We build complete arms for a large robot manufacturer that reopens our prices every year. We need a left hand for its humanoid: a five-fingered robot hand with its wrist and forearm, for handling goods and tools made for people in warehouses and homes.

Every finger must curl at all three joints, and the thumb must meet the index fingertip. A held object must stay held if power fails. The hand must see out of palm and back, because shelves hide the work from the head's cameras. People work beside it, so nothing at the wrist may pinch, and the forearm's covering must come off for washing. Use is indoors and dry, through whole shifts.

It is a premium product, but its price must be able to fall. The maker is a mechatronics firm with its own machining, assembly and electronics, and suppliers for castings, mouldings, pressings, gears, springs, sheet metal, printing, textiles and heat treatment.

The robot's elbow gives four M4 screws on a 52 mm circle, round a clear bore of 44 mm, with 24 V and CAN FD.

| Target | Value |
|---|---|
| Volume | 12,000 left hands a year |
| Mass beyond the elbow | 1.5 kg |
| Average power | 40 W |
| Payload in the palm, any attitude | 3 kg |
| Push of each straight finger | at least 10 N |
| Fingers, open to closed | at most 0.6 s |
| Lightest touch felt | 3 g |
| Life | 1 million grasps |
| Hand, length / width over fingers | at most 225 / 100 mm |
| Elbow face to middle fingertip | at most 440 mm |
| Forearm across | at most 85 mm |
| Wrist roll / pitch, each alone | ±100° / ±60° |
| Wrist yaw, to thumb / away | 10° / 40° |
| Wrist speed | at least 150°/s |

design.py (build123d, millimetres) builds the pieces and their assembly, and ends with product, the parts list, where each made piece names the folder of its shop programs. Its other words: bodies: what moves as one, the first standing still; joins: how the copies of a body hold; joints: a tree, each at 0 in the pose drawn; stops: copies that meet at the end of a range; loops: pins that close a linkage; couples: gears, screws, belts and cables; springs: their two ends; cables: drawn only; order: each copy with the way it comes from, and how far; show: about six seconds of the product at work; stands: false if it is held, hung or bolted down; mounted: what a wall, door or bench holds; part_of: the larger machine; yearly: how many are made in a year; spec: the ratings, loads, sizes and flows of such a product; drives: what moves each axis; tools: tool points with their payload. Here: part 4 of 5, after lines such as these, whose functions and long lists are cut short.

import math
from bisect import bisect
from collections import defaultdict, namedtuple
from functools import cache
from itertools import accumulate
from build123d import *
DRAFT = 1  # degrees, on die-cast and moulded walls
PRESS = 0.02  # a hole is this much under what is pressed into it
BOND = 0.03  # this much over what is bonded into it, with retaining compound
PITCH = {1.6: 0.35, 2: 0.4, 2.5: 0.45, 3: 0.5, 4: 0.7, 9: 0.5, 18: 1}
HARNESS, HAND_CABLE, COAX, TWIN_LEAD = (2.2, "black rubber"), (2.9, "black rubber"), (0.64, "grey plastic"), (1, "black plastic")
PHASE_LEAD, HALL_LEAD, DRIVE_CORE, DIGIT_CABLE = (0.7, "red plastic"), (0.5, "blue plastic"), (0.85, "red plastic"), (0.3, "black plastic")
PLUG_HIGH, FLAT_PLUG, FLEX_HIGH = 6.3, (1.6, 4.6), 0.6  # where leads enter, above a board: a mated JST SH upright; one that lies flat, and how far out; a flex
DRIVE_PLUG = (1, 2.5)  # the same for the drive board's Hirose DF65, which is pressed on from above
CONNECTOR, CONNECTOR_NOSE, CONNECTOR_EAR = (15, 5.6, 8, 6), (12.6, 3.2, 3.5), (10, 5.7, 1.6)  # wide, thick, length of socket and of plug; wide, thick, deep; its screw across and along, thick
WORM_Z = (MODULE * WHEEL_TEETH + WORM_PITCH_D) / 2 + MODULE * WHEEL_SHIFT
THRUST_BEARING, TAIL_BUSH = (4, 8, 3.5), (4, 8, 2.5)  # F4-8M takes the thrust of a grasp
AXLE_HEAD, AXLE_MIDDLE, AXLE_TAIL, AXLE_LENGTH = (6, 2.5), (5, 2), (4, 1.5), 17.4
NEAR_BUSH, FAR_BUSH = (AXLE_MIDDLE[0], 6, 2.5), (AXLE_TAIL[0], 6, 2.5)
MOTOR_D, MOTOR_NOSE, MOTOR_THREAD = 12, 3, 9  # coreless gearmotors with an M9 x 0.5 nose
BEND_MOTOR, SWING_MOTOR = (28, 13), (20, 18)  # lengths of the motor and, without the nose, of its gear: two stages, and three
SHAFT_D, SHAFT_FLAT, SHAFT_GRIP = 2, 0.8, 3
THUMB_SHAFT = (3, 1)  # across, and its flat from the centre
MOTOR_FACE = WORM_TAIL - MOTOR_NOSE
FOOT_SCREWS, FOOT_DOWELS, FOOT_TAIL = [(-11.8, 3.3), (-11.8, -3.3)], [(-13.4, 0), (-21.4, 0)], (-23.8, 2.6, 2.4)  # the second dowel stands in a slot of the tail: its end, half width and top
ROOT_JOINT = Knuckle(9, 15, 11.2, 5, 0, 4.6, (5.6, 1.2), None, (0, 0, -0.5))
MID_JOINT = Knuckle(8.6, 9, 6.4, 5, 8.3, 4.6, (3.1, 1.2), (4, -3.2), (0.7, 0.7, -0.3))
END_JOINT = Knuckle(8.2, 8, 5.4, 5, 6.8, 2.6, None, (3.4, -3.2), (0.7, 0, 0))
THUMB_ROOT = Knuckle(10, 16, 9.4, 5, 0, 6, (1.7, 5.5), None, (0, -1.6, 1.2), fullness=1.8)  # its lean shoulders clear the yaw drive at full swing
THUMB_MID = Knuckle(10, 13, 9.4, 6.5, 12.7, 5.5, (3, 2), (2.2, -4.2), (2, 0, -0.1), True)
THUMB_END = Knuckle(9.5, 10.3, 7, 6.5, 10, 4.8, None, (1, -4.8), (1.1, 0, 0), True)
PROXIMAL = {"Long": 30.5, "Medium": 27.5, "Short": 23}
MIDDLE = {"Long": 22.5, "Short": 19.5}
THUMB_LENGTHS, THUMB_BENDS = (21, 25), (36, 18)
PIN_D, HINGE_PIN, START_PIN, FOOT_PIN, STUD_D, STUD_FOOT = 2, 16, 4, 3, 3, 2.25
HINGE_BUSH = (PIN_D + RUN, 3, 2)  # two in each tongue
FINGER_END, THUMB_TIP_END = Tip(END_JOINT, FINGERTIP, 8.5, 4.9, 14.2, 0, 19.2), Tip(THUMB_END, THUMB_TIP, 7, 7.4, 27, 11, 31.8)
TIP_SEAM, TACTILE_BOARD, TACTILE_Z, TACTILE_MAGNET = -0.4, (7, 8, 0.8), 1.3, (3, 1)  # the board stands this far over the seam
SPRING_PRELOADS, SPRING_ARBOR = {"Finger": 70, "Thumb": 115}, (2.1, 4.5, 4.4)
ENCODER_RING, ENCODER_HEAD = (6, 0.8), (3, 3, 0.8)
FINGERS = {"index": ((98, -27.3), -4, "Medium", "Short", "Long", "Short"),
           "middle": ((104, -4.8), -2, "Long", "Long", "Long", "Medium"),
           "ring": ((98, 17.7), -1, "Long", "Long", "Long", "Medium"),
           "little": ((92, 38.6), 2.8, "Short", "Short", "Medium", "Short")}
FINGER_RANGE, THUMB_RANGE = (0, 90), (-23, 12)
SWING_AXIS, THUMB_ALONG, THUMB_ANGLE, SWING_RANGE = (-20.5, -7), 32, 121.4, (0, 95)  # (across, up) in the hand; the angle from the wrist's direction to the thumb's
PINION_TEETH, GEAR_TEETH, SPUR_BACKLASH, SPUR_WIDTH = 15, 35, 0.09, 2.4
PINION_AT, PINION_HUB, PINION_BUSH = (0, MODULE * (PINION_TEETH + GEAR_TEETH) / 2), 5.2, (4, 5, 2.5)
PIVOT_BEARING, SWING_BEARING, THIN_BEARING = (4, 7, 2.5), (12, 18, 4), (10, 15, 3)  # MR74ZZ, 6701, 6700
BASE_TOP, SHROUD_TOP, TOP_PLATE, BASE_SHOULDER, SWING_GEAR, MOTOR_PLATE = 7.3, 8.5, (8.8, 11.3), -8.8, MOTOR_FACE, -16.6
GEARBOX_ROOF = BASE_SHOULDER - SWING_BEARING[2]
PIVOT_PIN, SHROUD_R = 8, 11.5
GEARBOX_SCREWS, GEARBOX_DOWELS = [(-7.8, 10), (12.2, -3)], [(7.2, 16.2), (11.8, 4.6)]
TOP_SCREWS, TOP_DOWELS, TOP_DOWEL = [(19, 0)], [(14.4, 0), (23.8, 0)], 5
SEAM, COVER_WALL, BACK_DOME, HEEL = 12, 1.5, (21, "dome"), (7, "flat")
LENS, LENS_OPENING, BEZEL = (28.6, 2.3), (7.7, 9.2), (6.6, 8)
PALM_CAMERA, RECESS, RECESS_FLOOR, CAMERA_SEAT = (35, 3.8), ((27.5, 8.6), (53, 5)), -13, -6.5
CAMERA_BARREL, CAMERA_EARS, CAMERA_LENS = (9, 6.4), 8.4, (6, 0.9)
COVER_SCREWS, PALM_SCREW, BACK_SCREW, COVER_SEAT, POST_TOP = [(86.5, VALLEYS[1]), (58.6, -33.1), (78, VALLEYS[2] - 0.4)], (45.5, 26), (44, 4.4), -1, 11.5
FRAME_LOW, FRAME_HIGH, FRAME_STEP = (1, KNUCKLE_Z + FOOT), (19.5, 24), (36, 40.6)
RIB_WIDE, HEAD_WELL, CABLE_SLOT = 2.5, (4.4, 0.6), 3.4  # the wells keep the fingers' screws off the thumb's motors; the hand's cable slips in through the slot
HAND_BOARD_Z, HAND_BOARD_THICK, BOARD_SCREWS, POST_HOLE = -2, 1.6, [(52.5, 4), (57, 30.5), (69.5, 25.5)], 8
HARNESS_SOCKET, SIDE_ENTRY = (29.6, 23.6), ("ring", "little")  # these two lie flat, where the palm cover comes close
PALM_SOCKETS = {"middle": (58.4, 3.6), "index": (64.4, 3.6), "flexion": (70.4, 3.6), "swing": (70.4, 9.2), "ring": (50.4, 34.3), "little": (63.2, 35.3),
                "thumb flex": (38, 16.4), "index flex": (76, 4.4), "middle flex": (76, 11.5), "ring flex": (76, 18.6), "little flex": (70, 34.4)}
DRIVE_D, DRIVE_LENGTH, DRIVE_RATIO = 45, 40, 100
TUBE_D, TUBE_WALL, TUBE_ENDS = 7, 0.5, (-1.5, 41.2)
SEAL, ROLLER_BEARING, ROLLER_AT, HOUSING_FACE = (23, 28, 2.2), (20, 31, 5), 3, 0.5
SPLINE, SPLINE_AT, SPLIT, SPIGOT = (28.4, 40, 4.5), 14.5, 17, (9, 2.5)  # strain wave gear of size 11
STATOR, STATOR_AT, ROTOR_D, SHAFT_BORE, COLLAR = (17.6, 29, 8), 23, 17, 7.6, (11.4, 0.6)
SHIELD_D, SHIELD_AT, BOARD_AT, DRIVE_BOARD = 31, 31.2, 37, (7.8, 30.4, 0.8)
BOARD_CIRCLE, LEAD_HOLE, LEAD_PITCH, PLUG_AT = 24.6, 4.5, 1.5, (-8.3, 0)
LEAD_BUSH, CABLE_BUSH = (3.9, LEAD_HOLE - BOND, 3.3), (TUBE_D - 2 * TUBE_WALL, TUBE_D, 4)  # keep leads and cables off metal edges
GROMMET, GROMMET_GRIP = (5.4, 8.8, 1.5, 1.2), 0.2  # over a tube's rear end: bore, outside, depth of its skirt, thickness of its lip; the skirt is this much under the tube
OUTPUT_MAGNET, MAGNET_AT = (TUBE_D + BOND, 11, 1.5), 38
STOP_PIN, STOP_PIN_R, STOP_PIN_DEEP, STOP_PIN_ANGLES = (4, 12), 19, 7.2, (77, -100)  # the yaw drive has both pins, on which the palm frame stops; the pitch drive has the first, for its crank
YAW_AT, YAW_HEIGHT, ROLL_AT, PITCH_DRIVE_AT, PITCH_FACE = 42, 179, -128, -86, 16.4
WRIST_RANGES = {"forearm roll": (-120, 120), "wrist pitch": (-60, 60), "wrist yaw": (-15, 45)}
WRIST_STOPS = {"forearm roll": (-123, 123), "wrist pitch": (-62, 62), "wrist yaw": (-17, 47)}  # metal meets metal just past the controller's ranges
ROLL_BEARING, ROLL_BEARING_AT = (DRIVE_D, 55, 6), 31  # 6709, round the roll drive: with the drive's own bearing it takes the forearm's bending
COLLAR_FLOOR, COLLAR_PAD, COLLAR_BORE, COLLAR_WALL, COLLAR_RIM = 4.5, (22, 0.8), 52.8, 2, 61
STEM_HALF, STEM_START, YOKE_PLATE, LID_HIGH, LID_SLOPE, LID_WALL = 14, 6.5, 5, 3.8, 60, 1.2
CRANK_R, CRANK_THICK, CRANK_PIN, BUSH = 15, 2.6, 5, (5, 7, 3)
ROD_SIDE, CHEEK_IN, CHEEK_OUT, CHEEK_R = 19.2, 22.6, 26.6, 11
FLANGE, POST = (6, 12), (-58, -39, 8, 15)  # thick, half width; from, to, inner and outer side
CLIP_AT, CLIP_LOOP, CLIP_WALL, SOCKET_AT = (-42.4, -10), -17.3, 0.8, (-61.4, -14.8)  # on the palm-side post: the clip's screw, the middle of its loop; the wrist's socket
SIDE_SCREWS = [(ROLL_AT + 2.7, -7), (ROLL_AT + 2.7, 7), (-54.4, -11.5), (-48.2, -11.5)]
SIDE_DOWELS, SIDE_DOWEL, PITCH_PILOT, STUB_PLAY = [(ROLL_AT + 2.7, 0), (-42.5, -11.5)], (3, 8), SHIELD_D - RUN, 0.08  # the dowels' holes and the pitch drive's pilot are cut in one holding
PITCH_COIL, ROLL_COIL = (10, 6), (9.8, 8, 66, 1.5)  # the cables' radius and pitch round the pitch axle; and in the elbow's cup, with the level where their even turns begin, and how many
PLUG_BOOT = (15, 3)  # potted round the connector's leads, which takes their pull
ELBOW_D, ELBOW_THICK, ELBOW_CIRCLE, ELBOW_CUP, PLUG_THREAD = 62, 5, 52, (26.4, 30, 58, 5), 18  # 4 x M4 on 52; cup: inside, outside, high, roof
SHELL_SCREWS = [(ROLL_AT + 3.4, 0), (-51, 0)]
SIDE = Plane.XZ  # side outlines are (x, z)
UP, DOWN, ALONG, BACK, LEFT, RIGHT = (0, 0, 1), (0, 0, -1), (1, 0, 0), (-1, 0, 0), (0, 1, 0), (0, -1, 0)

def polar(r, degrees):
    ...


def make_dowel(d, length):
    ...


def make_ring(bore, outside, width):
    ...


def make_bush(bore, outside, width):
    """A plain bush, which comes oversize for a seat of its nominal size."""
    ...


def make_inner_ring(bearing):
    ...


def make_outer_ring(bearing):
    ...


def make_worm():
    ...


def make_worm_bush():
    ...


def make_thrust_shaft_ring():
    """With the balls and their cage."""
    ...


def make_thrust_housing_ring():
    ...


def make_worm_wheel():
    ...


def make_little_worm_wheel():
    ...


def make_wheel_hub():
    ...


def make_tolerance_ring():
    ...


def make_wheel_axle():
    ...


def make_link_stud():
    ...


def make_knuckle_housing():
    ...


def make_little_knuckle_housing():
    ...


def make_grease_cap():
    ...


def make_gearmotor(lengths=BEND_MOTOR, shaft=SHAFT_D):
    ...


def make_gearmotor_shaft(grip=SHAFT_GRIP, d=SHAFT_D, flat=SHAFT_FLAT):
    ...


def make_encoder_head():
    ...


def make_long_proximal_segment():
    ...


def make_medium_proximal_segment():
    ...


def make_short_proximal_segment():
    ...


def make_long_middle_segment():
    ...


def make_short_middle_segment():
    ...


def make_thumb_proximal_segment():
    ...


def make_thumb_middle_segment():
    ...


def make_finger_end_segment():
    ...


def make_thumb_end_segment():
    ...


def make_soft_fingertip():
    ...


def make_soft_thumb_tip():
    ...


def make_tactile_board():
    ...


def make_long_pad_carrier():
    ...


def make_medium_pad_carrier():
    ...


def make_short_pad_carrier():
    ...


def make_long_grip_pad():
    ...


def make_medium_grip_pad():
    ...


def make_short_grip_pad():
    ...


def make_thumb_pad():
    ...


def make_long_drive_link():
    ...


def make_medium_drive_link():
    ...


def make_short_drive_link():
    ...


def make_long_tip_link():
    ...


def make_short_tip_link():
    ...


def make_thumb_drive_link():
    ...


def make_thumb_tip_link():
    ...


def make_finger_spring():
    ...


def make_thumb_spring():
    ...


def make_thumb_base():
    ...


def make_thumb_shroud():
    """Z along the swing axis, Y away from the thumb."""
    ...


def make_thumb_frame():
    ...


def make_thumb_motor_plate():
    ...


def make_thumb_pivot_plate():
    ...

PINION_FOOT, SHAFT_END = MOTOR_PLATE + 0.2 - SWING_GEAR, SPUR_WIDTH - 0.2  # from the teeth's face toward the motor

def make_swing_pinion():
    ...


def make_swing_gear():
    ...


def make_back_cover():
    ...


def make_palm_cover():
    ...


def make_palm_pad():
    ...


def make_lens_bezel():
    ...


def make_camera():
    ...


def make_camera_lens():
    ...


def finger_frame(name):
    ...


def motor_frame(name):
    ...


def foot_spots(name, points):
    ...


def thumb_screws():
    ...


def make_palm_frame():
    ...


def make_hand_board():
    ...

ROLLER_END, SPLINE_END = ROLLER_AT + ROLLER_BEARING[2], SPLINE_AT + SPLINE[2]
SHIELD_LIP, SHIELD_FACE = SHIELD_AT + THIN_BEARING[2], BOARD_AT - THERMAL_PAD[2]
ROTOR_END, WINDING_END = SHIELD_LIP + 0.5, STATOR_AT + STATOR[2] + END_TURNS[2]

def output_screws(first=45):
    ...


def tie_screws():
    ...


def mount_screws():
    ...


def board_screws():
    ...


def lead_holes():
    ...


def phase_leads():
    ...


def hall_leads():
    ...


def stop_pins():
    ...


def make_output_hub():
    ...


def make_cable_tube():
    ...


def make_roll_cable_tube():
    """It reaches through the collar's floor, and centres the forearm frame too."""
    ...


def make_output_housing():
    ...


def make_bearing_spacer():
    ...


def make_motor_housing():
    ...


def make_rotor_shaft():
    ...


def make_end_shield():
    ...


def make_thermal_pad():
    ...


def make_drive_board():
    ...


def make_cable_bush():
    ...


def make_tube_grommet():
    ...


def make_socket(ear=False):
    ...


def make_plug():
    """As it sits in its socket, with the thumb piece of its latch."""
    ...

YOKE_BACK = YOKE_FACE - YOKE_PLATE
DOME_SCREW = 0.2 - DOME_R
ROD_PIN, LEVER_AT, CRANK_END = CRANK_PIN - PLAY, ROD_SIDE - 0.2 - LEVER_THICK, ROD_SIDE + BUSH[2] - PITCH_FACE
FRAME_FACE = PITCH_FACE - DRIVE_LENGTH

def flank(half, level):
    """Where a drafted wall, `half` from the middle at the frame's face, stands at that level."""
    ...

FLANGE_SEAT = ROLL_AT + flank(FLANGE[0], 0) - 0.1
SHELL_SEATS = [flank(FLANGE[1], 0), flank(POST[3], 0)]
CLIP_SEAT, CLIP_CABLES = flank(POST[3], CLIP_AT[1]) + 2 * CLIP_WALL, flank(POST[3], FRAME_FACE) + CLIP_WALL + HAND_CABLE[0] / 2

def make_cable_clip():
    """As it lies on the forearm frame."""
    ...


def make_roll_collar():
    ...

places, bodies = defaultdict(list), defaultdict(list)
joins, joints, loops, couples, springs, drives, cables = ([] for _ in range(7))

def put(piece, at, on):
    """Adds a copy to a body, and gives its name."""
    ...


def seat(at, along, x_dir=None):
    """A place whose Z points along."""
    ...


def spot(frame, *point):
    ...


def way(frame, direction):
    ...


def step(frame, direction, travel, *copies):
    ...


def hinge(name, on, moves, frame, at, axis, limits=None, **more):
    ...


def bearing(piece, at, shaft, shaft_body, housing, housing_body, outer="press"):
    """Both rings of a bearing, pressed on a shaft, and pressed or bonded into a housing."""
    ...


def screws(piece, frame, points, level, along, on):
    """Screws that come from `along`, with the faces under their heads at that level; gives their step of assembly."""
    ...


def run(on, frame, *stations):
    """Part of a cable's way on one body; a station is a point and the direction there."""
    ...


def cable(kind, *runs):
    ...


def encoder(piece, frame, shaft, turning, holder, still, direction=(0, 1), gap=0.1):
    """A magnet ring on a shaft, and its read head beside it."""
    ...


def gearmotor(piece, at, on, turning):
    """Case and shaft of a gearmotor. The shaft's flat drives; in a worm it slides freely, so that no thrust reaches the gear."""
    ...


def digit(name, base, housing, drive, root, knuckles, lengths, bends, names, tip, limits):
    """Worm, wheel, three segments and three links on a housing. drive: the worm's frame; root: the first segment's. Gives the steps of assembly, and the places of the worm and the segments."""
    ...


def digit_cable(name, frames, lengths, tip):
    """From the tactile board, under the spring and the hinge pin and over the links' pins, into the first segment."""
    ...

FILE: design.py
def finger(name, hand):
    """One finger module, built aside."""
    _, _, first, second, *pads = FINGERS[name]
    frame, drive, lengths = hand * finger_frame(name), hand * motor_frame(name), (PROXIMAL[first], MIDDLE[second])
    case, wheel = ("Little knuckle housing", "Little worm wheel") if name == "little" else ("Knuckle housing", "Worm wheel")
    housing = put(case, drive, "hand")
    names = {"segments": (f"{first} proximal segment", f"{second} middle segment", "Finger end segment"), "links": (f"{first} drive link", f"{second} tip link"), "kind": "Finger", "wheel": wheel, "tip": "Soft fingertip",
             "pads": [((f"{size} pad carrier", f"{size} grip pad"), k, (lengths[k] + 0.5) / 2) for k, size in enumerate(pads)]}
    steps, worm_at, frames = digit(name, "hand", housing, drive, frame, (ROOT_JOINT, MID_JOINT, END_JOINT), lengths, (0, 0), names, FINGER_END, FINGER_RANGE)
    motor = gearmotor("Finger gearmotor", worm_at * Pos(0, 0, MOTOR_FACE), "hand", f"{name} worm")
    drives.append({"joint": f"{name} knuckle", "by": list(motor), "rated": 0.54, "peak": 1.35, "speed": 178})
    return {"group": name, "steps": [{"put": [housing]}, *steps[:4], step(drive, BACK, 12, *motor), *steps[4:]]}, frames


def thumb(hand):
    """The thumb on its gearbox, built aside."""
    box = hand * seat((THUMB_ALONG, *SWING_AXIS), BACK, UP)
    drive = hand * seat((THUMB_ALONG, SWING_AXIS[0] - WORM_Z, SWING_AXIS[1]), LEFT, BACK)
    level = lambda z, x=0, y=0: box * Pos(x, y, z)
    frame, base, shroud = put("Thumb frame", box, "hand"), put("Thumb base", drive, "thumb base"), put("Thumb shroud", box, "thumb base")
    hinge("thumb swing", "hand", "thumb base", box, (0, 0, 0), DOWN, SWING_RANGE)
    names = {"segments": [f"Thumb {part} segment" for part in ("proximal", "middle", "end")], "links": ("Thumb drive link", "Thumb tip link"), "kind": "Thumb", "wheel": "Worm wheel", "tip": "Soft thumb tip", "pads": [(["Thumb pad"], 1, 0)]}
    steps, worm_at, frames = digit("thumb", "thumb base", base, drive, drive * Rot(0, THUMB_ANGLE, 0), (THUMB_ROOT, THUMB_MID, THUMB_END), THUMB_LENGTHS, THUMB_BENDS, names, THUMB_TIP_END, THUMB_RANGE)
    pin = put("Pivot pin", level(TOP_PLATE[1] + 1.1 - PIVOT_PIN), "thumb base")
    top, bottom = put("Thumb pivot plate", level(TOP_PLATE[0]), "hand"), put("Thumb motor plate", level(MOTOR_PLATE - MOTOR_NOSE), "hand")
    journal, pivot = bearing("Swing bearing", level(GEARBOX_ROOF), base, "thumb base", frame, "hand"), bearing("Axle bearing", level(TOP_PLATE[0]), pin, "thumb base", top, "hand")
    sensor = encoder("Axle encoder", level(TOP_PLATE[1]), pin, "thumb base", top, "hand", (1, 0))
    on, meshing = "thumb swing pinion", Rot(0, 0, 90)
    gear, pinion, steady = put("Swing gear", level(SWING_GEAR) * Rot(0, 0, 90), "thumb base"), put("Swing pinion", level(SWING_GEAR, *PINION_AT) * meshing, on), put("Pinion bush", level(GEARBOX_ROOF, *PINION_AT), "hand")
    flexion = gearmotor("Flexion gearmotor", worm_at * Pos(0, 0, MOTOR_FACE), "thumb base", "thumb worm")
    swing = gearmotor("Swing gearmotor", level(MOTOR_PLATE - MOTOR_NOSE, *PINION_AT) * meshing, "hand", on)
    dowels = [[put(f"Pin 2 x {TOP_DOWEL}", level(z, *p), "hand") for p in points] for points, z in ((TOP_DOWELS, TOP_PLATE[1] - TOP_DOWEL), (GEARBOX_DOWELS, MOTOR_PLATE - TOP_DOWEL / 2))]
    joins.extend([[pin, base, "press"], *([piece, frame, "press"] for piece in (steady, *dowels[0], *dowels[1])), [shroud, base, "glue"], [gear, base, "glue"], [swing[1], pinion, "glue"]])
    hinge(on, "hand", on, box, (*PINION_AT, SWING_GEAR), DOWN)
    couples.append({"follows": on, "drive": "thumb swing", "ratio": -GEAR_TEETH / PINION_TEETH, "between": [pinion, gear]})
    drives.extend([{"joint": "thumb swing", "by": list(swing), "rated": 0.5, "peak": 1, "speed": 150}, {"joint": "thumb knuckle", "by": list(flexion), "rated": 0.75, "peak": 1.8, "speed": 150}])
    steps = [{"put": [frame]}, step(box, UP, 25, *journal), step(box, DOWN, 10, steady), step(box, UP, 6, *dowels[0]), step(box, DOWN, 6, *dowels[1]),
             {"group": "thumb digit", "steps": [{"put": [base]}, *steps, step(box, LEFT, 20, shroud), step(box, UP, 8, pin)]}, step(box, UP, 45, "@thumb digit"),
             {"group": "thumb pivot", "steps": [{"put": [top]}, step(box, UP, 5, *pivot)]}, step(box, UP, 8, "@thumb pivot"), screws("Screw M2 x 6", box, TOP_SCREWS, TOP_PLATE[1], UP, "hand"), step(box, UP, 5, *sensor),
             step(box, DOWN, 10, gear), step(box, DOWN, 15, *flexion),
             {"group": "swing motor", "steps": [{"put": [bottom]}, step(box, DOWN, 15, *swing), step(box, UP, 10, pinion)]}, step(box, DOWN, 50, "@swing motor"),
             screws("Screw M2 x 6", box, GEARBOX_SCREWS, MOTOR_PLATE - MOTOR_NOSE, DOWN, "hand")]
    return {"group": "thumb", "steps": steps}, box, drive, frames


def camera(at):
    unit = put("Camera", at, "hand"), put("Camera lens", at * Pos(0, 0, CAMERA_BARREL[1] - 0.5), "hand")
    joins.append([*unit, "glue"])
    return step(at, DOWN, 15, *unit), [(side * CAMERA_EARS, 0) for side in (1, -1)]


def palm(hand):
    """The frame with its digits, board and camera; and the covers, which go on last."""
    frame, frames = put("Palm frame", hand, "hand"), {}
    steps = [{"put": [frame]}]
    for name in FINGERS:
        group, frames[name] = finger(name, hand)
        dowels = [put(f"Pin 2 x {FOOT_PIN}", hand * Pos(*p, FRAME_LOW[1] - FOOT_PIN / 2), "hand") for p in foot_spots(name, FOOT_DOWELS)]
        joins.extend([dowel, frame, "press"] for dowel in dowels)
        steps += [step(hand, UP, 6, *dowels), group, step(hand, UP, 30, f"@{name}"), screws("Screw M2 x 6", hand, foot_spots(name, FOOT_SCREWS), FRAME_LOW[0] + HEAD_WELL[1], DOWN, "hand")]
    at = hand * seat((*LENS, FRAME_HIGH[0]), UP, LEFT)
    fitted, ears = camera(at)
    bezel = put("Lens bezel", at * Pos(0, 0, FRAME_HIGH[1] - FRAME_HIGH[0]), "hand")
    joins.append([bezel, frame, "glue"])
    group, box, drive, frames["thumb"] = thumb(hand)
    board, mating = put("Hand board", hand * seat((0, 0, HAND_BOARD_Z), DOWN), "hand"), hand * seat((*HARNESS_SOCKET, HAND_BOARD_Z), UP, LEFT)
    joins.append([socket := put("Hand socket", mating, "hand"), board, "solder"])
    steps += [fitted, screws("Screw M2 x 4", at, ears, -1, DOWN, "hand"), step(hand, UP, 8, bezel),
              group, step(hand, DOWN, 50, "@thumb"), screws("Sunk screw M2.5 x 10", hand, thumb_screws(), FRAME_HIGH[1], UP, "hand"),
              {"group": "hand board", "steps": [{"put": [board]}, step(hand, UP, 5, socket)]}, step(hand, DOWN, 25, "@hand board"), screws("Screw M2 x 6", hand, BOARD_SCREWS, HAND_BOARD_Z - HAND_BOARD_THICK, DOWN, "hand")]
    cover, pad, at = put("Palm cover", hand, "hand"), put("Palm pad", hand, "hand"), hand * seat((*PALM_CAMERA, CAMERA_SEAT), DOWN)
    joins.append([pad, cover, "glue"])  # adhesive tape: the pad wears, and is peeled off to reach two of the covers' screws
    fitted, ears = camera(at)
    covers = [{"put": [put("Hand plug", mating, "hand")], "path": [[4 * v for v in way(hand, UP)], [30 * v for v in way(hand, LEFT)]]},
              step(hand, UP, 30, put("Back cover", hand, "hand")), screws("Tapping screw 2.2 x 19", hand, [BACK_SCREW], FRAME_LOW[0], DOWN, "hand"),
              {"group": "palm cover", "steps": [{"put": [cover]}, fitted, screws("Tapping screw 2.2 x 6.5", at, ears, -1, DOWN, "hand")]}, step(hand, DOWN, 45, "@palm cover"),
              screws("Tapping screw 2.2 x 19", hand, COVER_SCREWS, COVER_SEAT - COVER_WALL, DOWN, "hand"), screws("Screw M2 x 6", hand, [PALM_SCREW], COVER_SEAT - COVER_WALL, DOWN, "hand"), step(hand, DOWN, 8, pad)]
    return {"group": "hand", "steps": steps}, covers, frames, box, drive


def wrist_drive(name, frame, case, output, turns=None, tube=("Cable tube", 0), stop_at=(), grommet=True):
    """One of the three drives, built aside. turns: the joint of its output, if that isn't the named one; tube: the piece, and how much further it stands out."""
    rotor, at = f"{name} rotor", lambda z: frame * Pos(0, 0, z)
    front, rear = (lambda *copies: step(frame, DOWN, 45, *copies)), (lambda *copies: step(frame, UP, 45, *copies))
    housing, nose, shield = (put(piece, frame, case) for piece in ("Motor housing", "Output housing", "End shield"))
    shaft, hub, tube = put("Rotor shaft", frame, rotor), put("Output hub", frame, output), put(tube[0], at(TUBE_ENDS[0] - tube[1]), output)
    motor = put("Stator", at(STATOR_AT), case), put("Rotor", at(STATOR_AT + COLLAR[1]), rotor)
    spline, cup, wave = put("Circular spline", at(SPLINE_AT), case), put("Flexspline", at(ROLLER_END), output), put("Wave generator", at(SPLINE_AT + 0.5), rotor)
    rings = bearing("Thin bearing", at(STATOR_AT - THIN_BEARING[2]), shaft, rotor, housing, case), bearing("Thin bearing", at(SHIELD_AT), shaft, rotor, shield, case, "glue")
    rollers = bearing("Crossed roller bearing", at(ROLLER_AT), hub, output, nose, case)
    seal, magnet = put("Shaft seal", at(HOUSING_FACE + 0.1), case), put("Output magnet", at(MAGNET_AT), output)
    dowels = [put("Stop pin", at(HOUSING_FACE + STOP_PIN_DEEP - STOP_PIN[1]) * Pos(*p), case) for p in stop_at]
    joins.extend([a, b, "press"] for a, b in ((motor[0], housing), (motor[1], shaft), (wave, shaft), (shield, housing), (tube, hub), (seal, nose), *((dowel, nose) for dowel in dowels)))
    lead_bushes = [put("Lead bush", at(SHIELD_FACE - LEAD_BUSH[2]) * Pos(*p), case) for p in lead_holes()]
    joins.extend([[magnet, tube, "glue"], *([bush, shield, "glue"] for bush in lead_bushes)])
    hinge(rotor, case, rotor, frame, (0, 0, STATOR_AT), DOWN)
    couples.append({"follows": rotor, "drive": turns or name, "ratio": -DRIVE_RATIO, "between": [wave, cup], "unit": True})
    drives.append({"joint": name, "by": list(motor), "rated": 5, "peak": 12, "speed": 180})
    for kind, leads in ((PHASE_LEAD, phase_leads()), (HALL_LEAD, hall_leads())):
        for p in leads:
            cable(kind, run(case, frame, (*p, WINDING_END, *UP), (*p, BOARD_AT, *UP)))
    gear = [{"put": [nose]}, *map(front, dowels), front(seal), rear(*rollers), {"group": f"{name} hub", "steps": [{"put": [hub]}, front(tube)]}, front(f"@{name} hub"), rear(put("Bearing spacer", at(ROLLER_END), case)), rear(cup),
            screws("Screw M3 x 8", frame, output_screws(0), ROLLER_END + SPIGOT[1], UP, output), rear(spline)]
    steps = [{"put": [housing]}, rear(*rings[0]), rear(motor[0]), {"group": rotor, "steps": [{"put": [shaft]}, rear(motor[1]), rear(*rings[1])]}, rear(f"@{rotor}"), rear(shield), rear(*lead_bushes), front(wave),
             {"group": f"{name} gear", "steps": gear}, front(f"@{name} gear"), screws("Sunk screw M2.5 x 25", frame, tie_screws(), HOUSING_FACE, DOWN, case),
             rear(put("Thermal pad", at(SHIELD_FACE), case)), rear(put("Drive board", at(BOARD_AT), case)), screws("Screw M2 x 4", frame, board_screws(), BOARD_AT + DRIVE_BOARD[2], UP, case), rear(magnet)]
    if grommet:
        joins.append([guard := put("Tube grommet", at(TUBE_ENDS[1]), output), tube, "press"])
        steps.append(rear(guard))
    return {"group": f"{name} drive", "steps": steps}


def drive_screws(frame, thick, on):
    return screws("Sunk screw M2.5 x 10", frame, mount_screws(), DRIVE_LENGTH + thick, UP, on)


def hub_screws(frame, thick, on, length=10):
    return screws(f"Sunk screw M3 x {length}", frame, output_screws(), -thick, DOWN, on)


HAND = Plane((0, 0, YAW_HEIGHT), x_dir=DOWN, z_dir=RIGHT).location
ARM = HAND * Pos(-YAW_AT, 0, 0)
ROLL_DRIVE, PITCH_DRIVE, YAW_DRIVE = ARM * seat((ROLL_AT - COLLAR_FLOOR, 0, 0), BACK), ARM * seat((PITCH_DRIVE_AT, PITCH_FACE, 0), RIGHT), HAND * seat((0, 0, FRAME_HIGH[0]), DOWN)
ACROSS, DOWN_THE_WRIST = ARM * seat((0, 0, 0), LEFT), ARM * seat((0, 0, 0), ALONG)

flange = put("Elbow flange", ROLL_DRIVE * Pos(0, 0, DRIVE_LENGTH), "elbow")
hinge("forearm roll", "elbow", "forearm", ROLL_DRIVE, (0, 0, ROLLER_AT), DOWN, WRIST_RANGES["forearm roll"])
hinge("wrist pitch", "forearm", "wrist", ARM, (0, 0, 0), LEFT, WRIST_RANGES["wrist pitch"])
hinge("wrist yaw", "wrist", "hand", YAW_DRIVE, (0, 0, ROLLER_AT), DOWN, WRIST_RANGES["wrist yaw"])
# Crank, rod and lever form a parallelogram. The controller keeps the rod's force under 1 kN: the full peak torque up to 35 degrees, and more than the rated one at 60. The crank stops on a pin of its drive, and the lever in the side plate: the rod carries no stop's force, and stays off its dead points.
hinge("pitch crank", "forearm", "pitch crank", PITCH_DRIVE, (0, 0, ROLLER_AT), DOWN)
hinge("pitch rod", "pitch crank", "pitch rod", ACROSS, (PITCH_DRIVE_AT, CRANK_R, ROD_SIDE + BUSH[2] / 2), UP)
STOPPED_BY = {"forearm roll": [["Roll collar-1", flange]] * 2, "wrist pitch": [["Pitch lever-1", "Side plate-1"]] * 2, "wrist yaw": [["Palm frame-1", f"Stop pin-{k}"] for k in (2, 3)]}
stops = [{"joint": name, "at": at, "between": pair} for name, pairs in STOPPED_BY.items() for at, pair in zip(WRIST_STOPS[name], pairs)]
stops += [{"joint": "wrist pitch", "at": at, "between": ["Pitch crank-1", "Stop pin-1"]} for at in WRIST_STOPS["wrist pitch"]]
loops.append({"between": ["pitch rod", "wrist"], "at": spot(ACROSS, 0, CRANK_R, ROD_SIDE + BUSH[2] / 2), "axis": way(ACROSS, UP)})

frame, side_plate = put("Forearm frame", ACROSS, "forearm"), put("Side plate", ACROSS * Pos(0, 0, CHEEK_IN), "forearm")
yoke, lid = put("Wrist yoke", ARM, "wrist"), put("Wrist lid", ARM * seat((0, 0, YOKE_BACK), DOWN), "wrist")
axle, lever = put("Pitch axle", ACROSS, "wrist"), put("Pitch lever", ACROSS * Pos(0, 0, LEVER_AT), "wrist")
rod = put("Pitch rod", ACROSS * Pos(PITCH_DRIVE_AT, CRANK_R, ROD_SIDE), "pitch rod")
bushes = [put("Rod bush", ACROSS * Pos(x, CRANK_R, ROD_SIDE), "pitch rod") for x in (PITCH_DRIVE_AT, 0)]
pitch_bearing = bearing("Pitch bearing", ACROSS * Pos(0, 0, -CHEEK_OUT), axle, "wrist", frame, "forearm")
pitch_bushes = [put("Pitch bush", ACROSS * Pos(x, 0, CHEEK_IN), "forearm") for x in (0, PITCH_DRIVE_AT)]
collar, roll_bearing = put("Roll collar", ROLL_DRIVE, "forearm"), [put(f"Roll bearing {ring} ring", ROLL_DRIVE * Pos(0, 0, ROLL_BEARING_AT), on) for ring, on in (("inner", "elbow"), ("outer", "forearm"))]
joins += [[roll_bearing[0], "Motor housing-1", "glue"], [roll_bearing[1], collar, "press"]]  # the inner ring sets in retaining compound where the collar holds it
cable_bush, clip = put("Cable bush", ARM * seat((FLANGE_SEAT + 0.2, 0, 0), ALONG), "forearm"), put("Cable clip", ACROSS, "forearm")
side_dowels = [put("Side dowel", ACROSS * Pos(*p, CHEEK_OUT - 0.6 - SIDE_DOWEL[1]), "forearm") for p in SIDE_DOWELS]
joins += [[dowel, frame, "press"] for dowel in side_dowels]
WRIST_SOCKET = ARM * Pos(*SOCKET_AT, -flank(POST[3], SOCKET_AT[1])) * Rot(DRAFT, 0, 0) * seat((0, 0, -CONNECTOR[1] / 2), ALONG, RIGHT)

shells, foams, sleeves, pipings = ([put(f"{side} {piece}", ARM, "forearm") for side in ("Back", "Palm")] for piece in ("shell", "cuff foam", "sleeve", "piping"))
joins += [[axle, yoke, "press"], [lever, axle, "press"], [lever, yoke, "glue"], *([bush, side_plate, "press"] for bush in pitch_bushes), *([bush, rod, "press"] for bush in bushes), [cable_bush, frame, "glue"], *([a, b, "glue"] for a, b in zip(foams, shells))]
joins.append([lid, yoke, "glue"])  # a ring of adhesive tape, so that the lid can be prised off to reach the yaw drive's plug and screws
joins.append([*sleeves, "sew"])
joins += [[half, piping, "sew"] for half, piping in zip(sleeves, pipings)]
joins += [[piping, shell_half, "glue"] for piping, shell_half in zip(pipings, shells)]  # adhesive tape in the groove holds the piping, which is peeled out for washing
hand_group, hand_covers, digit_frames, GEARBOX_FRAME, THUMB_DRIVE = palm(HAND)

# Machine screws and the gearmotors' noses go in with medium thread locker. It cracks PC-ABS, so those through the shells and the palm cover have a dry nylon patch instead.
order = [{"put": [flange]}, step(ROLL_DRIVE, UP, 20, put("Elbow connector", ROLL_DRIVE * Pos(0, 0, DRIVE_LENGTH + ELBOW_CUP[2]), "elbow")),
         wrist_drive("forearm roll", ROLL_DRIVE, "elbow", "forearm", tube=("Roll cable tube", COLLAR_FLOOR)), step(ROLL_DRIVE, DOWN, 20, "@forearm roll drive"), drive_screws(ROLL_DRIVE, ELBOW_THICK, "elbow"),
         {"group": "roll collar", "steps": [{"put": [collar]}, step(ROLL_DRIVE, UP, 15, *roll_bearing)]}, step(ROLL_DRIVE, DOWN, 50, "@roll collar"),
         step(ARM, ALONG, 20, frame), hub_screws(ROLL_DRIVE, FLANGE_SEAT - ROLL_AT + COLLAR_FLOOR, "forearm", 16), step(ARM, ALONG, 6, cable_bush), step(ARM, LEFT, 20, *pitch_bearing),
         step(ARM, LEFT, 8, *side_dowels), step(ARM, DOWN, 10, put("Wrist socket", WRIST_SOCKET, "forearm")),
         screws("Screw M2 x 6", WRIST_SOCKET * SIDE.location, [(-CONNECTOR_EAR[0], CONNECTOR_EAR[1])], CONNECTOR[1] / 2 - CONNECTOR_EAR[2], DOWN, "forearm"),
         wrist_drive("wrist pitch", PITCH_DRIVE, "forearm", "pitch crank", "pitch crank", stop_at=stop_pins()[:1], grommet=False), step(ARM, LEFT, 60, "@wrist pitch drive"), drive_screws(PITCH_DRIVE, CHEEK_OUT + FRAME_FACE, "forearm"),
         step(ARM, LEFT, 15, put("Pitch crank", ACROSS * Pos(PITCH_DRIVE_AT, 0, PITCH_FACE), "pitch crank")), hub_screws(PITCH_DRIVE, CRANK_THICK, "pitch crank"),
         {"group": "wrist", "steps": [{"put": [yoke]}, wrist_drive("wrist yaw", YAW_DRIVE, "wrist", "hand", stop_at=stop_pins()), step(ARM, UP, 40, "@wrist yaw drive"), drive_screws(YAW_DRIVE, YOKE_PLATE, "wrist"), step(ARM, DOWN, 10, lid),
                                      step(ARM, UP, 50, put("Wrist neck", DOWN_THE_WRIST, "wrist")), step(ARM, BACK, 35, put("Wrist dome", DOWN_THE_WRIST, "wrist")),
                                      screws("Sunk screw M2.5 x 10", DOWN_THE_WRIST, [(0, 0)], DOME_SCREW, DOWN, "wrist"), step(ARM, LEFT, 60, axle), step(ARM, LEFT, 20, lever)]}, step(ARM, LEFT, 70, "@wrist"),
         step(ARM, ALONG, 6, put("Wrist plug", WRIST_SOCKET, "forearm")), step(ARM, DOWN, 10, clip), screws("Screw M2 x 6", ARM, [CLIP_AT], -CLIP_SEAT, DOWN, "forearm"),
         {"group": "rod", "steps": [{"put": [rod]}, step(ARM, LEFT, 6, *bushes)]}, step(ARM, LEFT, 15, "@rod"),
         {"group": "side plate", "steps": [{"put": [side_plate]}, step(ARM, LEFT, 8, *pitch_bushes)]}, step(ARM, LEFT, 15, "@side plate"), screws("Sunk screw M2.5 x 10", ACROSS, SIDE_SCREWS, CHEEK_OUT, UP, "forearm"),
         hand_group, step(HAND, UP, 60, "@hand"), hub_screws(YAW_DRIVE, FRAME_HIGH[1] - FRAME_HIGH[0], "hand"), *hand_covers]
for side, shell_half, foam in zip((1, -1), shells, foams):
    order += [{"group": f"shell {side}", "steps": [{"put": [shell_half]}, step(ARM, (0, 0, -side), 35, foam)]}, step(ARM, (0, 0, side), 45, f"@shell {side}"),
              *(screws("Screw M2 x 6", ARM, [p], side * (level + 1.55), (0, 0, side), "forearm") for p, level in zip(SHELL_SCREWS, SHELL_SEATS))]
for side, half, piping in zip((1, -1), sleeves, pipings):
    order += [{"group": f"sleeve {side}", "steps": [{"put": [half]}, step(ARM, (0, 0, side), 35, piping)]}, step(ARM, (0, 0, side), 45, f"@sleeve {side}")]

# Supply: 24 V from the robot's battery, fused there at 5 A for the wrist and 5 A for the hand. The elbow's plug has 6 poles for the wrist, 4 for the hand, 8 for four CAN FD lines, 1 for the stop line, 1 for the screens, and 2 coaxial ones.
# 24 V, 2 A peak each and 4 A together: three drive boards, each behind its own 2.5 A fuse, on its own cable and its own CAN line; the plug's contacts take 4 A and 0.2 mm2 cores.
# A three-phase bridge feeds the motor, 3 A peak, by three leads; five more come from its Hall sensors. The output's encoder sits on the board.
# 24 V, 3.7 A peak: the hand board, behind its 4 A fuse, on its own cable and CAN line. Each pole has two 0.2 mm2 cores, each crimped to a 3 A contact of its own.
# Six H-bridges, limited to 0.67 A (the swing's to 0.29 A), feed the gearmotors by a twin lead each.
# 3.3 V, 0.2 A, made on the hand board: a flat flex along each digit for its encoders and its tactile board.
# Each camera has a micro-coaxial lead of its own from the elbow, inside the hand's cable, which carries its supply too.
# Stop: the robot's stop circuit cuts the drive boards' 24 V and drops the stop line, whose transistor cuts the 24 V of the hand's bridges. The worms then hold the digits' bends; the wrist has no brake, and a load takes it to its stops.
# The harness has three parts. The elbow's leads are threaded through the roll drive with bare contacts, which then go into the pitch drive's plug and the wrist socket.
# The wrist's two cables are laid in the yoke, and their plugs housed, before lid, neck and dome go on. The hand plugs in under its back cover, and its cable slips into the frame's slot.
PLUG_BACK, INTO_DRIVE = DRIVE_LENGTH + ELBOW_CUP[2] - ELBOW_CUP[3] - PLUG_BOOT[1], (PLUG_AT[0] - DRIVE_PLUG[1], PLUG_AT[1], BOARD_AT + DRIVE_BOARD[2] + DRIVE_PLUG[0], 1, 0, -0.2)
BOARD_FACE, SOCKET_LEVEL = HAND_BOARD_Z - HAND_BOARD_THICK, -flank(POST[3], SOCKET_AT[1]) - CONNECTOR[1] / 2


def about_axis(r, turn, z, outward, onward, upward):
    """A station at a radius and an angle about Z."""
    return *polar(r, turn), z, *Vector(outward, onward, upward).rotate(Axis.Z, turn)


def from_elbow(phase, r):
    """The three cables turn with the tube, whose grommet grips them. They take the roll as a loose coil in the cup, which opens and closes by a seventh."""
    radius, pitch, start, turns = ROLL_COIL
    coil = [(radius, 150 + a, start + pitch * a / 360, 0, 1, pitch / (2 * math.pi * radius)) for a in range(0, round(360 * turns) + 1, 45)]
    rising = [(4.3, 45, 50.4, 0.95, 0.4, 1), (9.2, 75, 56.9, 0.6, 1, 1.45), (10.2, 106, 62.8, -0.05, 1, 0.75), *coil, (10.1, coil[-1][1] + 50, 82, -0.05, 1, 0.8), (6.8, coil[-1][1] + 113, PLUG_BACK, -0.5, 1, 0.65)]
    return [*run("elbow", ROLL_DRIVE, *(about_axis(reach, phase + turn, z, -a, -b, -c) for reach, turn, z, a, b, c in rising[::-1])),
            *run("forearm", ROLL_DRIVE, *((*polar(r, phase), z, *DOWN) for z in (TUBE_ENDS[1] + GROMMET[3], -COLLAR_FLOOR - 4.5)))]


def round_axle(side):
    """A loose turn inside the dome, which the wrist's pitch winds up or lets out."""
    radius, pitch = PITCH_COIL
    return [(x, side + pitch * turn / 360, z, -z, pitch / (2 * math.pi), x) for turn in range(0, 226, 45) for x, z in [polar(radius, turn)]]


def through_clip(side):
    """From the wrist's plug; the clip takes the pull."""
    return [(x, CLIP_LOOP + side * HAND_CABLE[0] / 2, -CLIP_CABLES, *ALONG) for x in (SOCKET_AT[0] + sum(CONNECTOR[2:]), CLIP_AT[0] + 2.5)]


def on_palm(name):
    x, y = PALM_SOCKETS[name]
    if name.endswith("flex"):
        return (x, y - 2, BOARD_FACE - FLEX_HIGH, *LEFT) if name == "thumb flex" else (x + 2, y, BOARD_FACE - FLEX_HIGH, *BACK)
    return (x - FLAT_PLUG[1], y, BOARD_FACE - FLAT_PLUG[0], *ALONG) if name in SIDE_ENTRY else (x, y, BOARD_FACE - PLUG_HIGH, *UP)


def over_edge(name):
    """Down between the board and the swing motor, and up into a plug."""
    x, y = PALM_SOCKETS[name]
    return (x - 5.4, y - 4.2, -4, *DOWN), (x - 6.2, y - 5.4, -10.9, 0.2, 0.15, -1), (x - 2.9, y - 2.3, -14.1, 1, 0.8, 0.15), on_palm(name)


def motor_lead(at, lengths, outward):
    """The leads leave a motor's rear cap sideways."""
    centre, out = (HAND.inverse() * at * Pos(0, 0, 1.5 - sum(lengths))).position, Vector(outward).normalized()
    return *(centre + out * MOTOR_D / 2), *out


# The roll drive's cores lie a turn round the flange's cup, so that they are plugged in before the drive goes on.
cable(DRIVE_CORE, run("elbow", ROLL_DRIVE, (-PLUG_BOOT[0] / 2, 0, PLUG_BACK + 2, *BACK), (-15, 0, PLUG_BACK - 6, *DOWN), (-15, 0, 58, *DOWN), (-11.1, -3.4, 49.5, 0.75, -1, -0.9),
                      *(about_axis(11, 240 + 60 * k, 46.5 - 0.4 * k, 0, 1, -0.03) for k in range(5)), (-10.7, 5, 44.8, -0.65, -1, -0.1), (-13.3, 0.5, 41.1, 0.25, -0.3, -1), INTO_DRIVE))
STRIPPED = {"pitch": run("forearm", ARM, (-102.5, -26.6, 0, 1, 0.55, 0)), "yaw": run("wrist", ARM, (26.7, -2.9, -22.2, 1, 0.45, 0.05))}  # where a jacket ends
cable(HARNESS, from_elbow(185, 1.58), run("forearm", ARM, (-115, -9, 0.8, 0.2, -1, 0), (-113.6, -21, 0, 0.25, -1, 0), (-106.5, -27.4, 0, 1, -0.1, 0)), STRIPPED["pitch"])
cable(DRIVE_CORE, STRIPPED["pitch"], run("forearm", PITCH_DRIVE, INTO_DRIVE))
cable(HARNESS, from_elbow(285, 1.58), run("forearm", ARM, (-111.9, -4.4, -6.1, 0.55, -0.5, -1), (-104.9, -9.5, -19.4, 0.85, -0.4, -1), (-86, -14.5, -25, 1, -0.2, 0.15), (-72.2, -16.5, -20.7, 1, -0.05, 0.4), (SOCKET_AT[0], SOCKET_AT[1] - 2, SOCKET_LEVEL, *ALONG)))
cable(HAND_CABLE, from_elbow(55, 1.23), run("forearm", ARM, (-112.6, -1.1, -8.7, 0.35, -0.3, -1), (-104.9, -5.9, -20.5, 1, -0.5, -0.9), (-86, -11, -25, 1, -0.15, 0.15), (-72.3, -12.6, -20.6, 1, -0.05, 0.4), (SOCKET_AT[0], SOCKET_AT[1] + 2, SOCKET_LEVEL, *ALONG)))
cable(HARNESS, run("forearm", ARM, *through_clip(1), (-32.9, -16.4, -13.6, 0.8, -0.15, 1), (-27.5, -18.4, -0.8, 0.45, -0.15, 1), (-19.3, -20.4, 4.2, 1, -0.2, -0.1), (-12.7, -20.8, 0.2, 0.7, 0.25, -1), (-7.1, -15.5, -7.1, 1, 0.9, -1)),
      run("wrist", ARM, (4.2, -11.4, -9.1, 1, 0.25, 0.5), *round_axle(-9.85), (4.8, -5.7, -15.7, 1, -0.05, -0.7), (15, -6, -21.4, 1, 0.05, -0.25), (21.8, -4.9, -22.3, 1, 0.3, -0.05)), STRIPPED["yaw"])
cable(DRIVE_CORE, STRIPPED["yaw"], run("wrist", YAW_DRIVE, (*INTO_DRIVE[:3], 1, -0.3, -0.5)))
cable(HAND_CABLE, run("forearm", ARM, *through_clip(-1), (-32, -19.5, -13.8, 0.95, -0.2, 1), (-26.1, -20.4, -4.9, 1, 0, 0.95), (-18, -20.8, -2, 1, -0.1, -0.05), (-10.9, -20.8, -5, 1, 0.2, -0.85), (-2.6, -17, -9.7, 1, 0.35, -0.3)),
      run("wrist", ARM, (6.5, -14, -7.7, 1, 0.3, 0.85), *round_axle(-12.65), (5, -9, -15.5, 1, 0, -0.6), (15, -9.2, -22.6, 1, 0.05, -0.6), (25, -7.5, -26, 1, 0.4, -0.05), (34.5, -3, -26.6, 1, 0.4, 0.05), (40.5, -0.8, -23.8, 0.95, 0.3, 1), (YAW_AT + 1.2, 0, -17, *UP)),
      run("hand", HAND, (-0.5, -1.45, 16.6, *UP), (0, 1.1, 23.2, 0.2, 0.95, 1), (2, 7, 26.2, 0.45, 1, 0.1), (8, 12.5, 25.6, 1, 0.35, -0.15), (16, 15.5, 25.1, 1, 0.5, -0.2), (26.2, 21.7, 20.2, 1, 0.55, -0.9), (*HARNESS_SOCKET, HAND_BOARD_Z + sum(CONNECTOR[2:]), *DOWN)))
SOCKET_FOOT = HARNESS_SOCKET[1] - CONNECTOR[0] / 2, HAND_BOARD_Z + 1.2, *RIGHT
cable(COAX, run("hand", HAND, (HARNESS_SOCKET[0] - 1, *SOCKET_FOOT), (28.6, 10.6, 3.9, 0, -0.6, 1), (*LENS, FRAME_HIGH[0] - 3.4, *UP)))
cable(COAX, run("hand", HAND, (HARNESS_SOCKET[0] + 1, *SOCKET_FOOT), (32.3, 11, -1, 0.45, -1, -0.15), (PALM_CAMERA[0], PALM_CAMERA[1] + 2, CAMERA_SEAT + 3.4, 0.4, -1, -1)))
MOTOR_LEADS = {"index": [(0, -1, -1), (46.8, -31.1, 7.8, 1, -0.1, -0.05), (53.2, -28, 4, 0.35, 0.7, -1), (55, -22, 0, 0.35, 1, -0.15), (58.6, -5, 0.1, 0.1, 1, 0), *over_edge("index")],
               "middle": [(0, 0.6, -1), (51.8, -0.2, 4.3, 0.95, -0.8, -0.85), *over_edge("middle")],
               "ring": [(0, 0.5, -1), (42.8, 28, 5.3, -0.2, 1, -0.2), (40.1, 36, 2, -0.25, 1, -0.95), (40.8, 37.2, -3.4, 0.6, -0.45, -1), on_palm("ring")],
               "little": [DOWN, (41.8, 37, 2.5, 1, 0.75, -0.6), (48.9, 39.4, -2.7, 1, -0.25, -0.7), (53.7, 37.1, -5, 1, -0.6, -0.2), on_palm("little")]}
FLEX_WAYS = {"index": [(83.7, -32.4, 0.3, -1, 0.2, -0.05), (80, -28, 0, *LEFT), (81, -6, 0, 0.15, 1, -0.1), (82, 1, -2.4, -0.15, 1, -0.6)], "middle": [(88.6, -9.6, 0.3, -1, 0.3, 0), (82.6, -2, 0, -0.25, 1, -0.15), (81.7, 8, -3, -0.2, 1, -0.4)],
             "ring": [(83.7, 12.5, -0.8, -1, 0.35, -0.45)], "little": [(77.8, 31.9, -0.5, -1, 0.2, -0.45)]}
for (name, (_, _, first, second, *_)), motor_at in zip(FINGERS.items(), places["Finger gearmotor"]):
    frames, (outward, *stations) = digit_frames[name], MOTOR_LEADS[name]
    cable(TWIN_LEAD, run("hand", HAND, motor_lead(motor_at, BEND_MOTOR, outward), *stations))
    cable(DIGIT_CABLE, digit_cable(name, frames, (PROXIMAL[first], MIDDLE[second]), FINGER_END), run(f"{name} proximal", frames[0], (PROXIMAL[first] / 2 + 2, -2.6, 0.4, -1, -0.4, -0.2), (9.4, -4.1, -3.2, -1, -0.6, -0.2)),
          run("hand", frames[0], (0, -5.5, -4.2, *BACK), (-7.6, -5.6, -4.5, *BACK)), run("hand", HAND, *FLEX_WAYS[name], on_palm(f"{name} flex")))
# The flexion motor swings with the thumb: its lead runs back along it to a point in the middle of that swing.
cable(TWIN_LEAD, run("thumb base", HAND, motor_lead(places["Flexion gearmotor"][0], BEND_MOTOR, (0, -1, 1)), (83.8, -29.1, -1, -1, -0.5, -0.2)),
      run("hand", HAND, (72, -29, -7, *BACK), (66.3, -27.9, -3.4, -0.35, 0.75, 1), (65.6, -20, 0.1, *LEFT), (65, -5, 0.1, *LEFT), *over_edge("flexion")))
cable(TWIN_LEAD, run("hand", HAND, motor_lead(places["Swing gearmotor"][0], SWING_MOTOR, (0, 1, -0.55)), (85.3, 1.5, -11.8, -1, 0.8, -0.25), (78.4, 6, -13.2, -1, 0.5, -0.25), (73.2, 8.3, -13.7, -1, 0.35, 0.3), on_palm("swing")))
cable(DIGIT_CABLE, digit_cable("thumb", digit_frames["thumb"], THUMB_LENGTHS, THUMB_TIP_END), run("thumb proximal", digit_frames["thumb"][0], (9.6, -3, 4.6, -0.6, -0.45, 1), (2, -5.5, 8.6, *BACK)),
      run("thumb base", THUMB_DRIVE, (7.5, -5.6, -0.6, 0.3, 0.05, 1), (9.8, -4.4, 2.6, 1, 0.6, 0.3)),
      run("hand", GEARBOX_FRAME, (1.6, -5.4, 12, 1, 0.8, 0.2), (4.8, 0, 12.55, 0.2, 1, 0), (7, 10, 10.4, 0.2, 1, -0.6)), run("hand", HAND, (35, 7, -1.8, 0.6, 1, -0.3), (37.4, 11.4, -4.1, 0.3, 1, -0.3), on_palm("thumb flex")))

grasp = {f"{name} knuckle": angle for name, angle in zip(FINGERS, (41, 46, 56, 58))}
show = [{"move": {"forearm roll": 115, "thumb knuckle": -22}, "seconds": 1.2}, {"move": {"wrist pitch": -35, "wrist yaw": 30, "thumb swing": 78, "thumb knuckle": -8}, "seconds": 1},
        {"move": {**grasp, "thumb knuckle": 1}, "seconds": 1}, {"move": {"forearm roll": -60, "wrist pitch": 50, "wrist yaw": -10}, "seconds": 1.5},
        {"move": {**dict.fromkeys(grasp, 0), "thumb knuckle": -8}, "seconds": 0.6}, {"move": dict.fromkeys([*WRIST_RANGES, "thumb swing", "thumb knuckle"], 0), "seconds": 1}]


# ---------------------------------------------------------------- materials, finishes and bought units
CAST, MATT, SATIN, COVER, SOFT = "magnesium AZ91D", "#1a1b1d paint", "#0e0f11 paint", "#1c1d1f plastic", "#202123 rubber"
ANODISED, KNIT = "#121315 anodised", "#c3c5c9 fabric"
FINGER_UNIT, FLEXION_UNIT = (f"coreless DC gear motor 12 x 44, 24 V 5 W, 16000 rpm, 4 mNm rated, 10 mNm peak at 0.7 A, planetary {ratio}:1, {SHAFT_D} mm shaft" for ratio in (18, 24))
SWING_UNIT = f"coreless DC gear motor 12 x 41, 24 V 2 W, 16000 rpm, 2 mNm rated, 4 mNm peak at 0.3 A, planetary 160:1, {THUMB_SHAFT[0]} mm shaft"
WRIST_MOTOR = "frameless brushless motor 29 x 8, 24 V 25 W, 0.075 Nm rated, 0.18 Nm peak, with three linear Hall sensors"
REDUCER = "strain wave reducer set, size 11, 100:1"
CAMERA = "camera module, 120 degree lens, 60 fps, serial link and 0.6 W of supply on one coaxial lead"
WRIST_CONNECTOR, HAND_CONNECTOR = (f"keyed latching connector, wire to {to}, {poles} poles of 3 A for 0.05 to 0.2 mm2, and 2 coaxial" for to, poles in (("wire", 12), ("board", 8)))
PLUG_THREADS = [{"male": True, "d": PLUG_THREAD, "pitch": PITCH[PLUG_THREAD], "from": [0, 0, 0], "to": [0, 0, -ELBOW_CUP[3]]}]
MOTOR_THREADS = [{"male": True, "d": MOTOR_THREAD, "pitch": PITCH[MOTOR_THREAD], "from": [0, 0, 0], "to": [0, 0, MOTOR_NOSE]}]


def made(name, material, finish, **more):
    return {"folder": name.lower().replace(" ", "_"), "material": material, "finish": finish, **more}


def bought(name, grams, finish="steel", **more):
    return {"bought": name, "grams": grams, "finish": finish, **more}


def tapped(bores):
    return [{"male": False, "d": b.d, "pitch": PITCH[b.d], "from": list(b.at), "to": list(Vector(b.at) + Vector(b.along) * b.depth)} for b in bores if b.kind == "tap"]


if __name__ == "__main__":
    assembly = Compound(children=[
        *[at * make_knuckle_housing() for at in places["Knuckle housing"]],  # Knuckle housing
        places["Little knuckle housing"][0] * make_little_knuckle_housing(),  # Little knuckle housing-1
        *[at * make_gearmotor() for at in places["Finger gearmotor"]],  # Finger gearmotor
        *[at * make_gearmotor_shaft() for at in places["Finger gearmotor shaft"]],  # Finger gearmotor shaft
        *[at * make_worm() for at in places["Worm"]],  # Worm
        *[at * make_worm_wheel() for at in places["Worm wheel"]],  # Worm wheel
        places["Little worm wheel"][0] * make_little_worm_wheel(),  # Little worm wheel-1
        *[at * make_wheel_axle() for at in places["Wheel axle"]],  # Wheel axle
        *[at * make_wheel_hub() for at in places["Wheel hub"]],  # Wheel hub
        *[at * make_tolerance_ring() for at in places["Finger tolerance ring"]],  # Finger tolerance ring
        places["Thumb tolerance ring"][0] * make_tolerance_ring(),  # Thumb tolerance ring-1
        *[at * make_worm_bush() for at in places["Worm bush"]],  # Worm bush
        *[at * make_bush(*TAIL_BUSH) for at in places["Worm tail bush"]],  # Worm tail bush
        *[at * make_bush(*NEAR_BUSH) for at in places["Near axle bush"]],  # Near axle bush
        *[at * make_bush(*FAR_BUSH) for at in places["Far axle bush"]],  # Far axle bush
        *[at * make_grease_cap() for at in places["Grease cap"]],  # Grease cap
        *[at * make_thrust_shaft_ring() for at in places["Thrust bearing shaft ring"]],  # Thrust bearing shaft ring
        *[at * make_thrust_housing_ring() for at in places["Thrust bearing housing ring"]],  # Thrust bearing housing ring
        places["Axle bearing inner ring"][0] * make_inner_ring(PIVOT_BEARING),  # Axle bearing inner ring-1
        places["Axle bearing outer ring"][0] * make_outer_ring(PIVOT_BEARING),  # Axle bearing outer ring-1
        *[at * make_long_proximal_segment() for at in places["Long proximal segment"]],  # Long proximal segment
        places["Medium proximal segment"][0] * make_medium_proximal_segment(),  # Medium proximal segment-1
        places["Short proximal segment"][0] * make_short_proximal_segment(),  # Short proximal segment-1
        places["Thumb proximal segment"][0] * make_thumb_proximal_segment(),  # Thumb proximal segment-1
        *[at * make_long_middle_segment() for at in places["Long middle segment"]],  # Long middle segment
        *[at * make_short_middle_segment() for at in places["Short middle segment"]],  # Short middle segment
        places["Thumb middle segment"][0] * make_thumb_middle_segment(),  # Thumb middle segment-1
        *[at * make_finger_end_segment() for at in places["Finger end segment"]],  # Finger end segment
        places["Thumb end segment"][0] * make_thumb_end_segment(),  # Thumb end segment-1
        *[at * make_long_drive_link() for at in places["Long drive link"]],  # Long drive link
        *[at * make_medium_drive_link() for at in places["Medium drive link"]],  # Medium drive link
        *[at * make_short_drive_link() for at in places["Short drive link"]],  # Short drive link
        *[at * make_thumb_drive_link() for at in places["Thumb drive link"]],  # Thumb drive link
        *[at * make_long_tip_link() for at in places["Long tip link"]],  # Long tip link
        *[at * make_short_tip_link() for at in places["Short tip link"]],  # Short tip link
        places["Thumb tip link"][0] * make_thumb_tip_link(),  # Thumb tip link-1
        *[at * make_finger_spring() for at in places["Finger spring"]],  # Finger spring
        places["Thumb spring"][0] * make_thumb_spring(),  # Thumb spring-1
        *[at * make_ring(*SPRING_ARBOR) for at in places["Spring arbor"]],  # Spring arbor
        *[at * make_dowel(PIN_D, 3) for at in places["Pin 2 x 3"]],  # Pin 2 x 3
        *[at * make_dowel(PIN_D, 4) for at in places["Pin 2 x 4"]],  # Pin 2 x 4
        *[at * make_dowel(PIN_D, 5) for at in places["Pin 2 x 5"]],  # Pin 2 x 5
        *[at * make_link_stud() for at in places["Link stud"]],  # Link stud
        *[at * make_dowel(PIN_D, HINGE_PIN) for at in places["Link pin"]],  # Link pin
        *[at * make_bush(*HINGE_BUSH) for at in places["Hinge bush"]],  # Hinge bush
        *[at * make_dowel(PIN_D, HINGE_PIN) for at in places["Hinge pin"]],  # Hinge pin
        *[at * make_long_grip_pad() for at in places["Long grip pad"]],  # Long grip pad
        *[at * make_medium_grip_pad() for at in places["Medium grip pad"]],  # Medium grip pad
        *[at * make_short_grip_pad() for at in places["Short grip pad"]],  # Short grip pad
        *[at * make_long_pad_carrier() for at in places["Long pad carrier"]],  # Long pad carrier
        *[at * make_medium_pad_carrier() for at in places["Medium pad carrier"]],  # Medium pad carrier
        *[at * make_short_pad_carrier() for at in places["Short pad carrier"]],  # Short pad carrier
        places["Thumb pad"][0] * make_thumb_pad(),  # Thumb pad-1
        *[at * make_soft_fingertip() for at in places["Soft fingertip"]],  # Soft fingertip
        places["Soft thumb tip"][0] * make_soft_thumb_tip(),  # Soft thumb tip-1
        *[at * make_tactile_board() for at in places["Tactile board"]],  # Tactile board
        *[at * make_dowel(*TACTILE_MAGNET) for at in places["Tactile magnet"]],  # Tactile magnet
        *[at * make_ring(AXLE_TAIL[0] + PRESS, *ENCODER_RING) for at in places["Axle encoder ring"]],  # Axle encoder ring
        *[at * make_encoder_head() for at in places["Axle encoder head"]],  # Axle encoder head
        *[at * make_ring(PIN_D + BOND, *ENCODER_RING) for at in places["Pin encoder ring"]],  # Pin encoder ring
        *[at * make_encoder_head() for at in places["Pin encoder head"]],  # Pin encoder head
        places["Thumb base"][0] * make_thumb_base(),  # Thumb base-1
        places["Thumb shroud"][0] * make_thumb_shroud(),  # Thumb shroud-1
        places["Thumb frame"][0] * make_thumb_frame(),  # Thumb frame-1
        places["Thumb motor plate"][0] * make_thumb_motor_plate(),  # Thumb motor plate-1
        places["Thumb pivot plate"][0] * make_thumb_pivot_plate(),  # Thumb pivot plate-1
        places["Swing pinion"][0] * make_swing_pinion(),  # Swing pinion-1
        places["Swing gear"][0] * make_swing_gear(),  # Swing gear-1
        places["Pinion bush"][0] * make_bush(*PINION_BUSH),  # Pinion bush-1
        places["Swing bearing inner ring"][0] * make_inner_ring(SWING_BEARING),  # Swing bearing inner ring-1
        places["Swing bearing outer ring"][0] * make_outer_ring(SWING_BEARING),  # Swing bearing outer ring-1
        places["Flexion gearmotor"][0] * make_gearmotor(),  # Flexion gearmotor-1
        places["Flexion gearmotor shaft"][0] * make_gearmotor_shaft(),  # Flexion gearmotor shaft-1
        places["Swing gearmotor"][0] * make_gearmotor(SWING_MOTOR, THUMB_SHAFT[0]),  # Swing gearmotor-1
        places["Swing gearmotor shaft"][0] * make_gearmotor_shaft(SWING_GEAR + SHAFT_END - MOTOR_PLATE, *THUMB_SHAFT),  # Swing gearmotor shaft-1
        places["Pivot pin"][0] * make_dowel(PIVOT_BEARING[0], PIVOT_PIN),  # Pivot pin-1
        *[at * make_inner_ring(THIN_BEARING) for at in places["Thin bearing inner ring"]],  # Thin bearing inner ring
        *[at * make_outer_ring(THIN_BEARING) for at in places["Thin bearing outer ring"]],  # Thin bearing outer ring
        places["Palm frame"][0] * make_palm_frame(),  # Palm frame-1
        places["Back cover"][0] * make_back_cover(),  # Back cover-1
        places["Palm cover"][0] * make_palm_cover(),  # Palm cover-1
        places["Palm pad"][0] * make_palm_pad(),  # Palm pad-1
        places["Lens bezel"][0] * make_lens_bezel(),  # Lens bezel-1
        places["Hand board"][0] * make_hand_board(),  # Hand board-1
        *[at * make_camera() for at in places["Camera"]],  # Camera
        *[at * make_camera_lens() for at in places["Camera lens"]],  # Camera lens
        *[at * make_output_hub() for at in places["Output hub"]],  # Output hub
        *[at * make_output_housing() for at in places["Output housing"]],  # Output housing
        *[at * make_motor_housing() for at in places["Motor housing"]],  # Motor housing
        *[at * make_end_shield() for at in places["End shield"]],  # End shield
        *[at * make_bearing_spacer() for at in places["Bearing spacer"]],  # Bearing spacer
        *[at * make_rotor_shaft() for at in places["Rotor shaft"]],  # Rotor shaft
        *[at * make_cable_tube() for at in places["Cable tube"]],  # Cable tube
        places["Roll cable tube"][0] * make_roll_cable_tube(),  # Roll cable tube-1
        places["Roll collar"][0] * make_roll_collar(),  # Roll collar-1

        places["Roll bearing inner ring"][0] * make_inner_ring(ROLL_BEARING),  # Roll bearing inner ring-1
        places["Roll bearing outer ring"][0] * make_outer_ring(ROLL_BEARING),  # Roll bearing outer ring-1
        *[at * make_dowel(*STOP_PIN) for at in places["Stop pin"]],  # Stop pin
        *[at * make_thermal_pad() for at in places["Thermal pad"]],  # Thermal pad
        *[at * make_drive_board() for at in places["Drive board"]],  # Drive board
        *[at * make_ring(*LEAD_BUSH) for at in places["Lead bush"]],  # Lead bush
        places["Cable bush"][0] * make_cable_bush(),  # Cable bush-1
        *[at * make_tube_grommet() for at in places["Tube grommet"]],  # Tube grommet
        places["Wrist socket"][0] * make_socket(ear=True),  # Wrist socket-1
        places["Wrist plug"][0] * make_plug(),  # Wrist plug-1
        places["Hand socket"][0] * make_socket(),  # Hand socket-1
        places["Hand plug"][0] * make_plug(),  # Hand plug-1
        *[at * make_dowel(*SIDE_DOWEL) for at in places["Side dowel"]],  # Side dowel
        places["Cable clip"][0] * make_cable_clip(),  # Cable clip-1
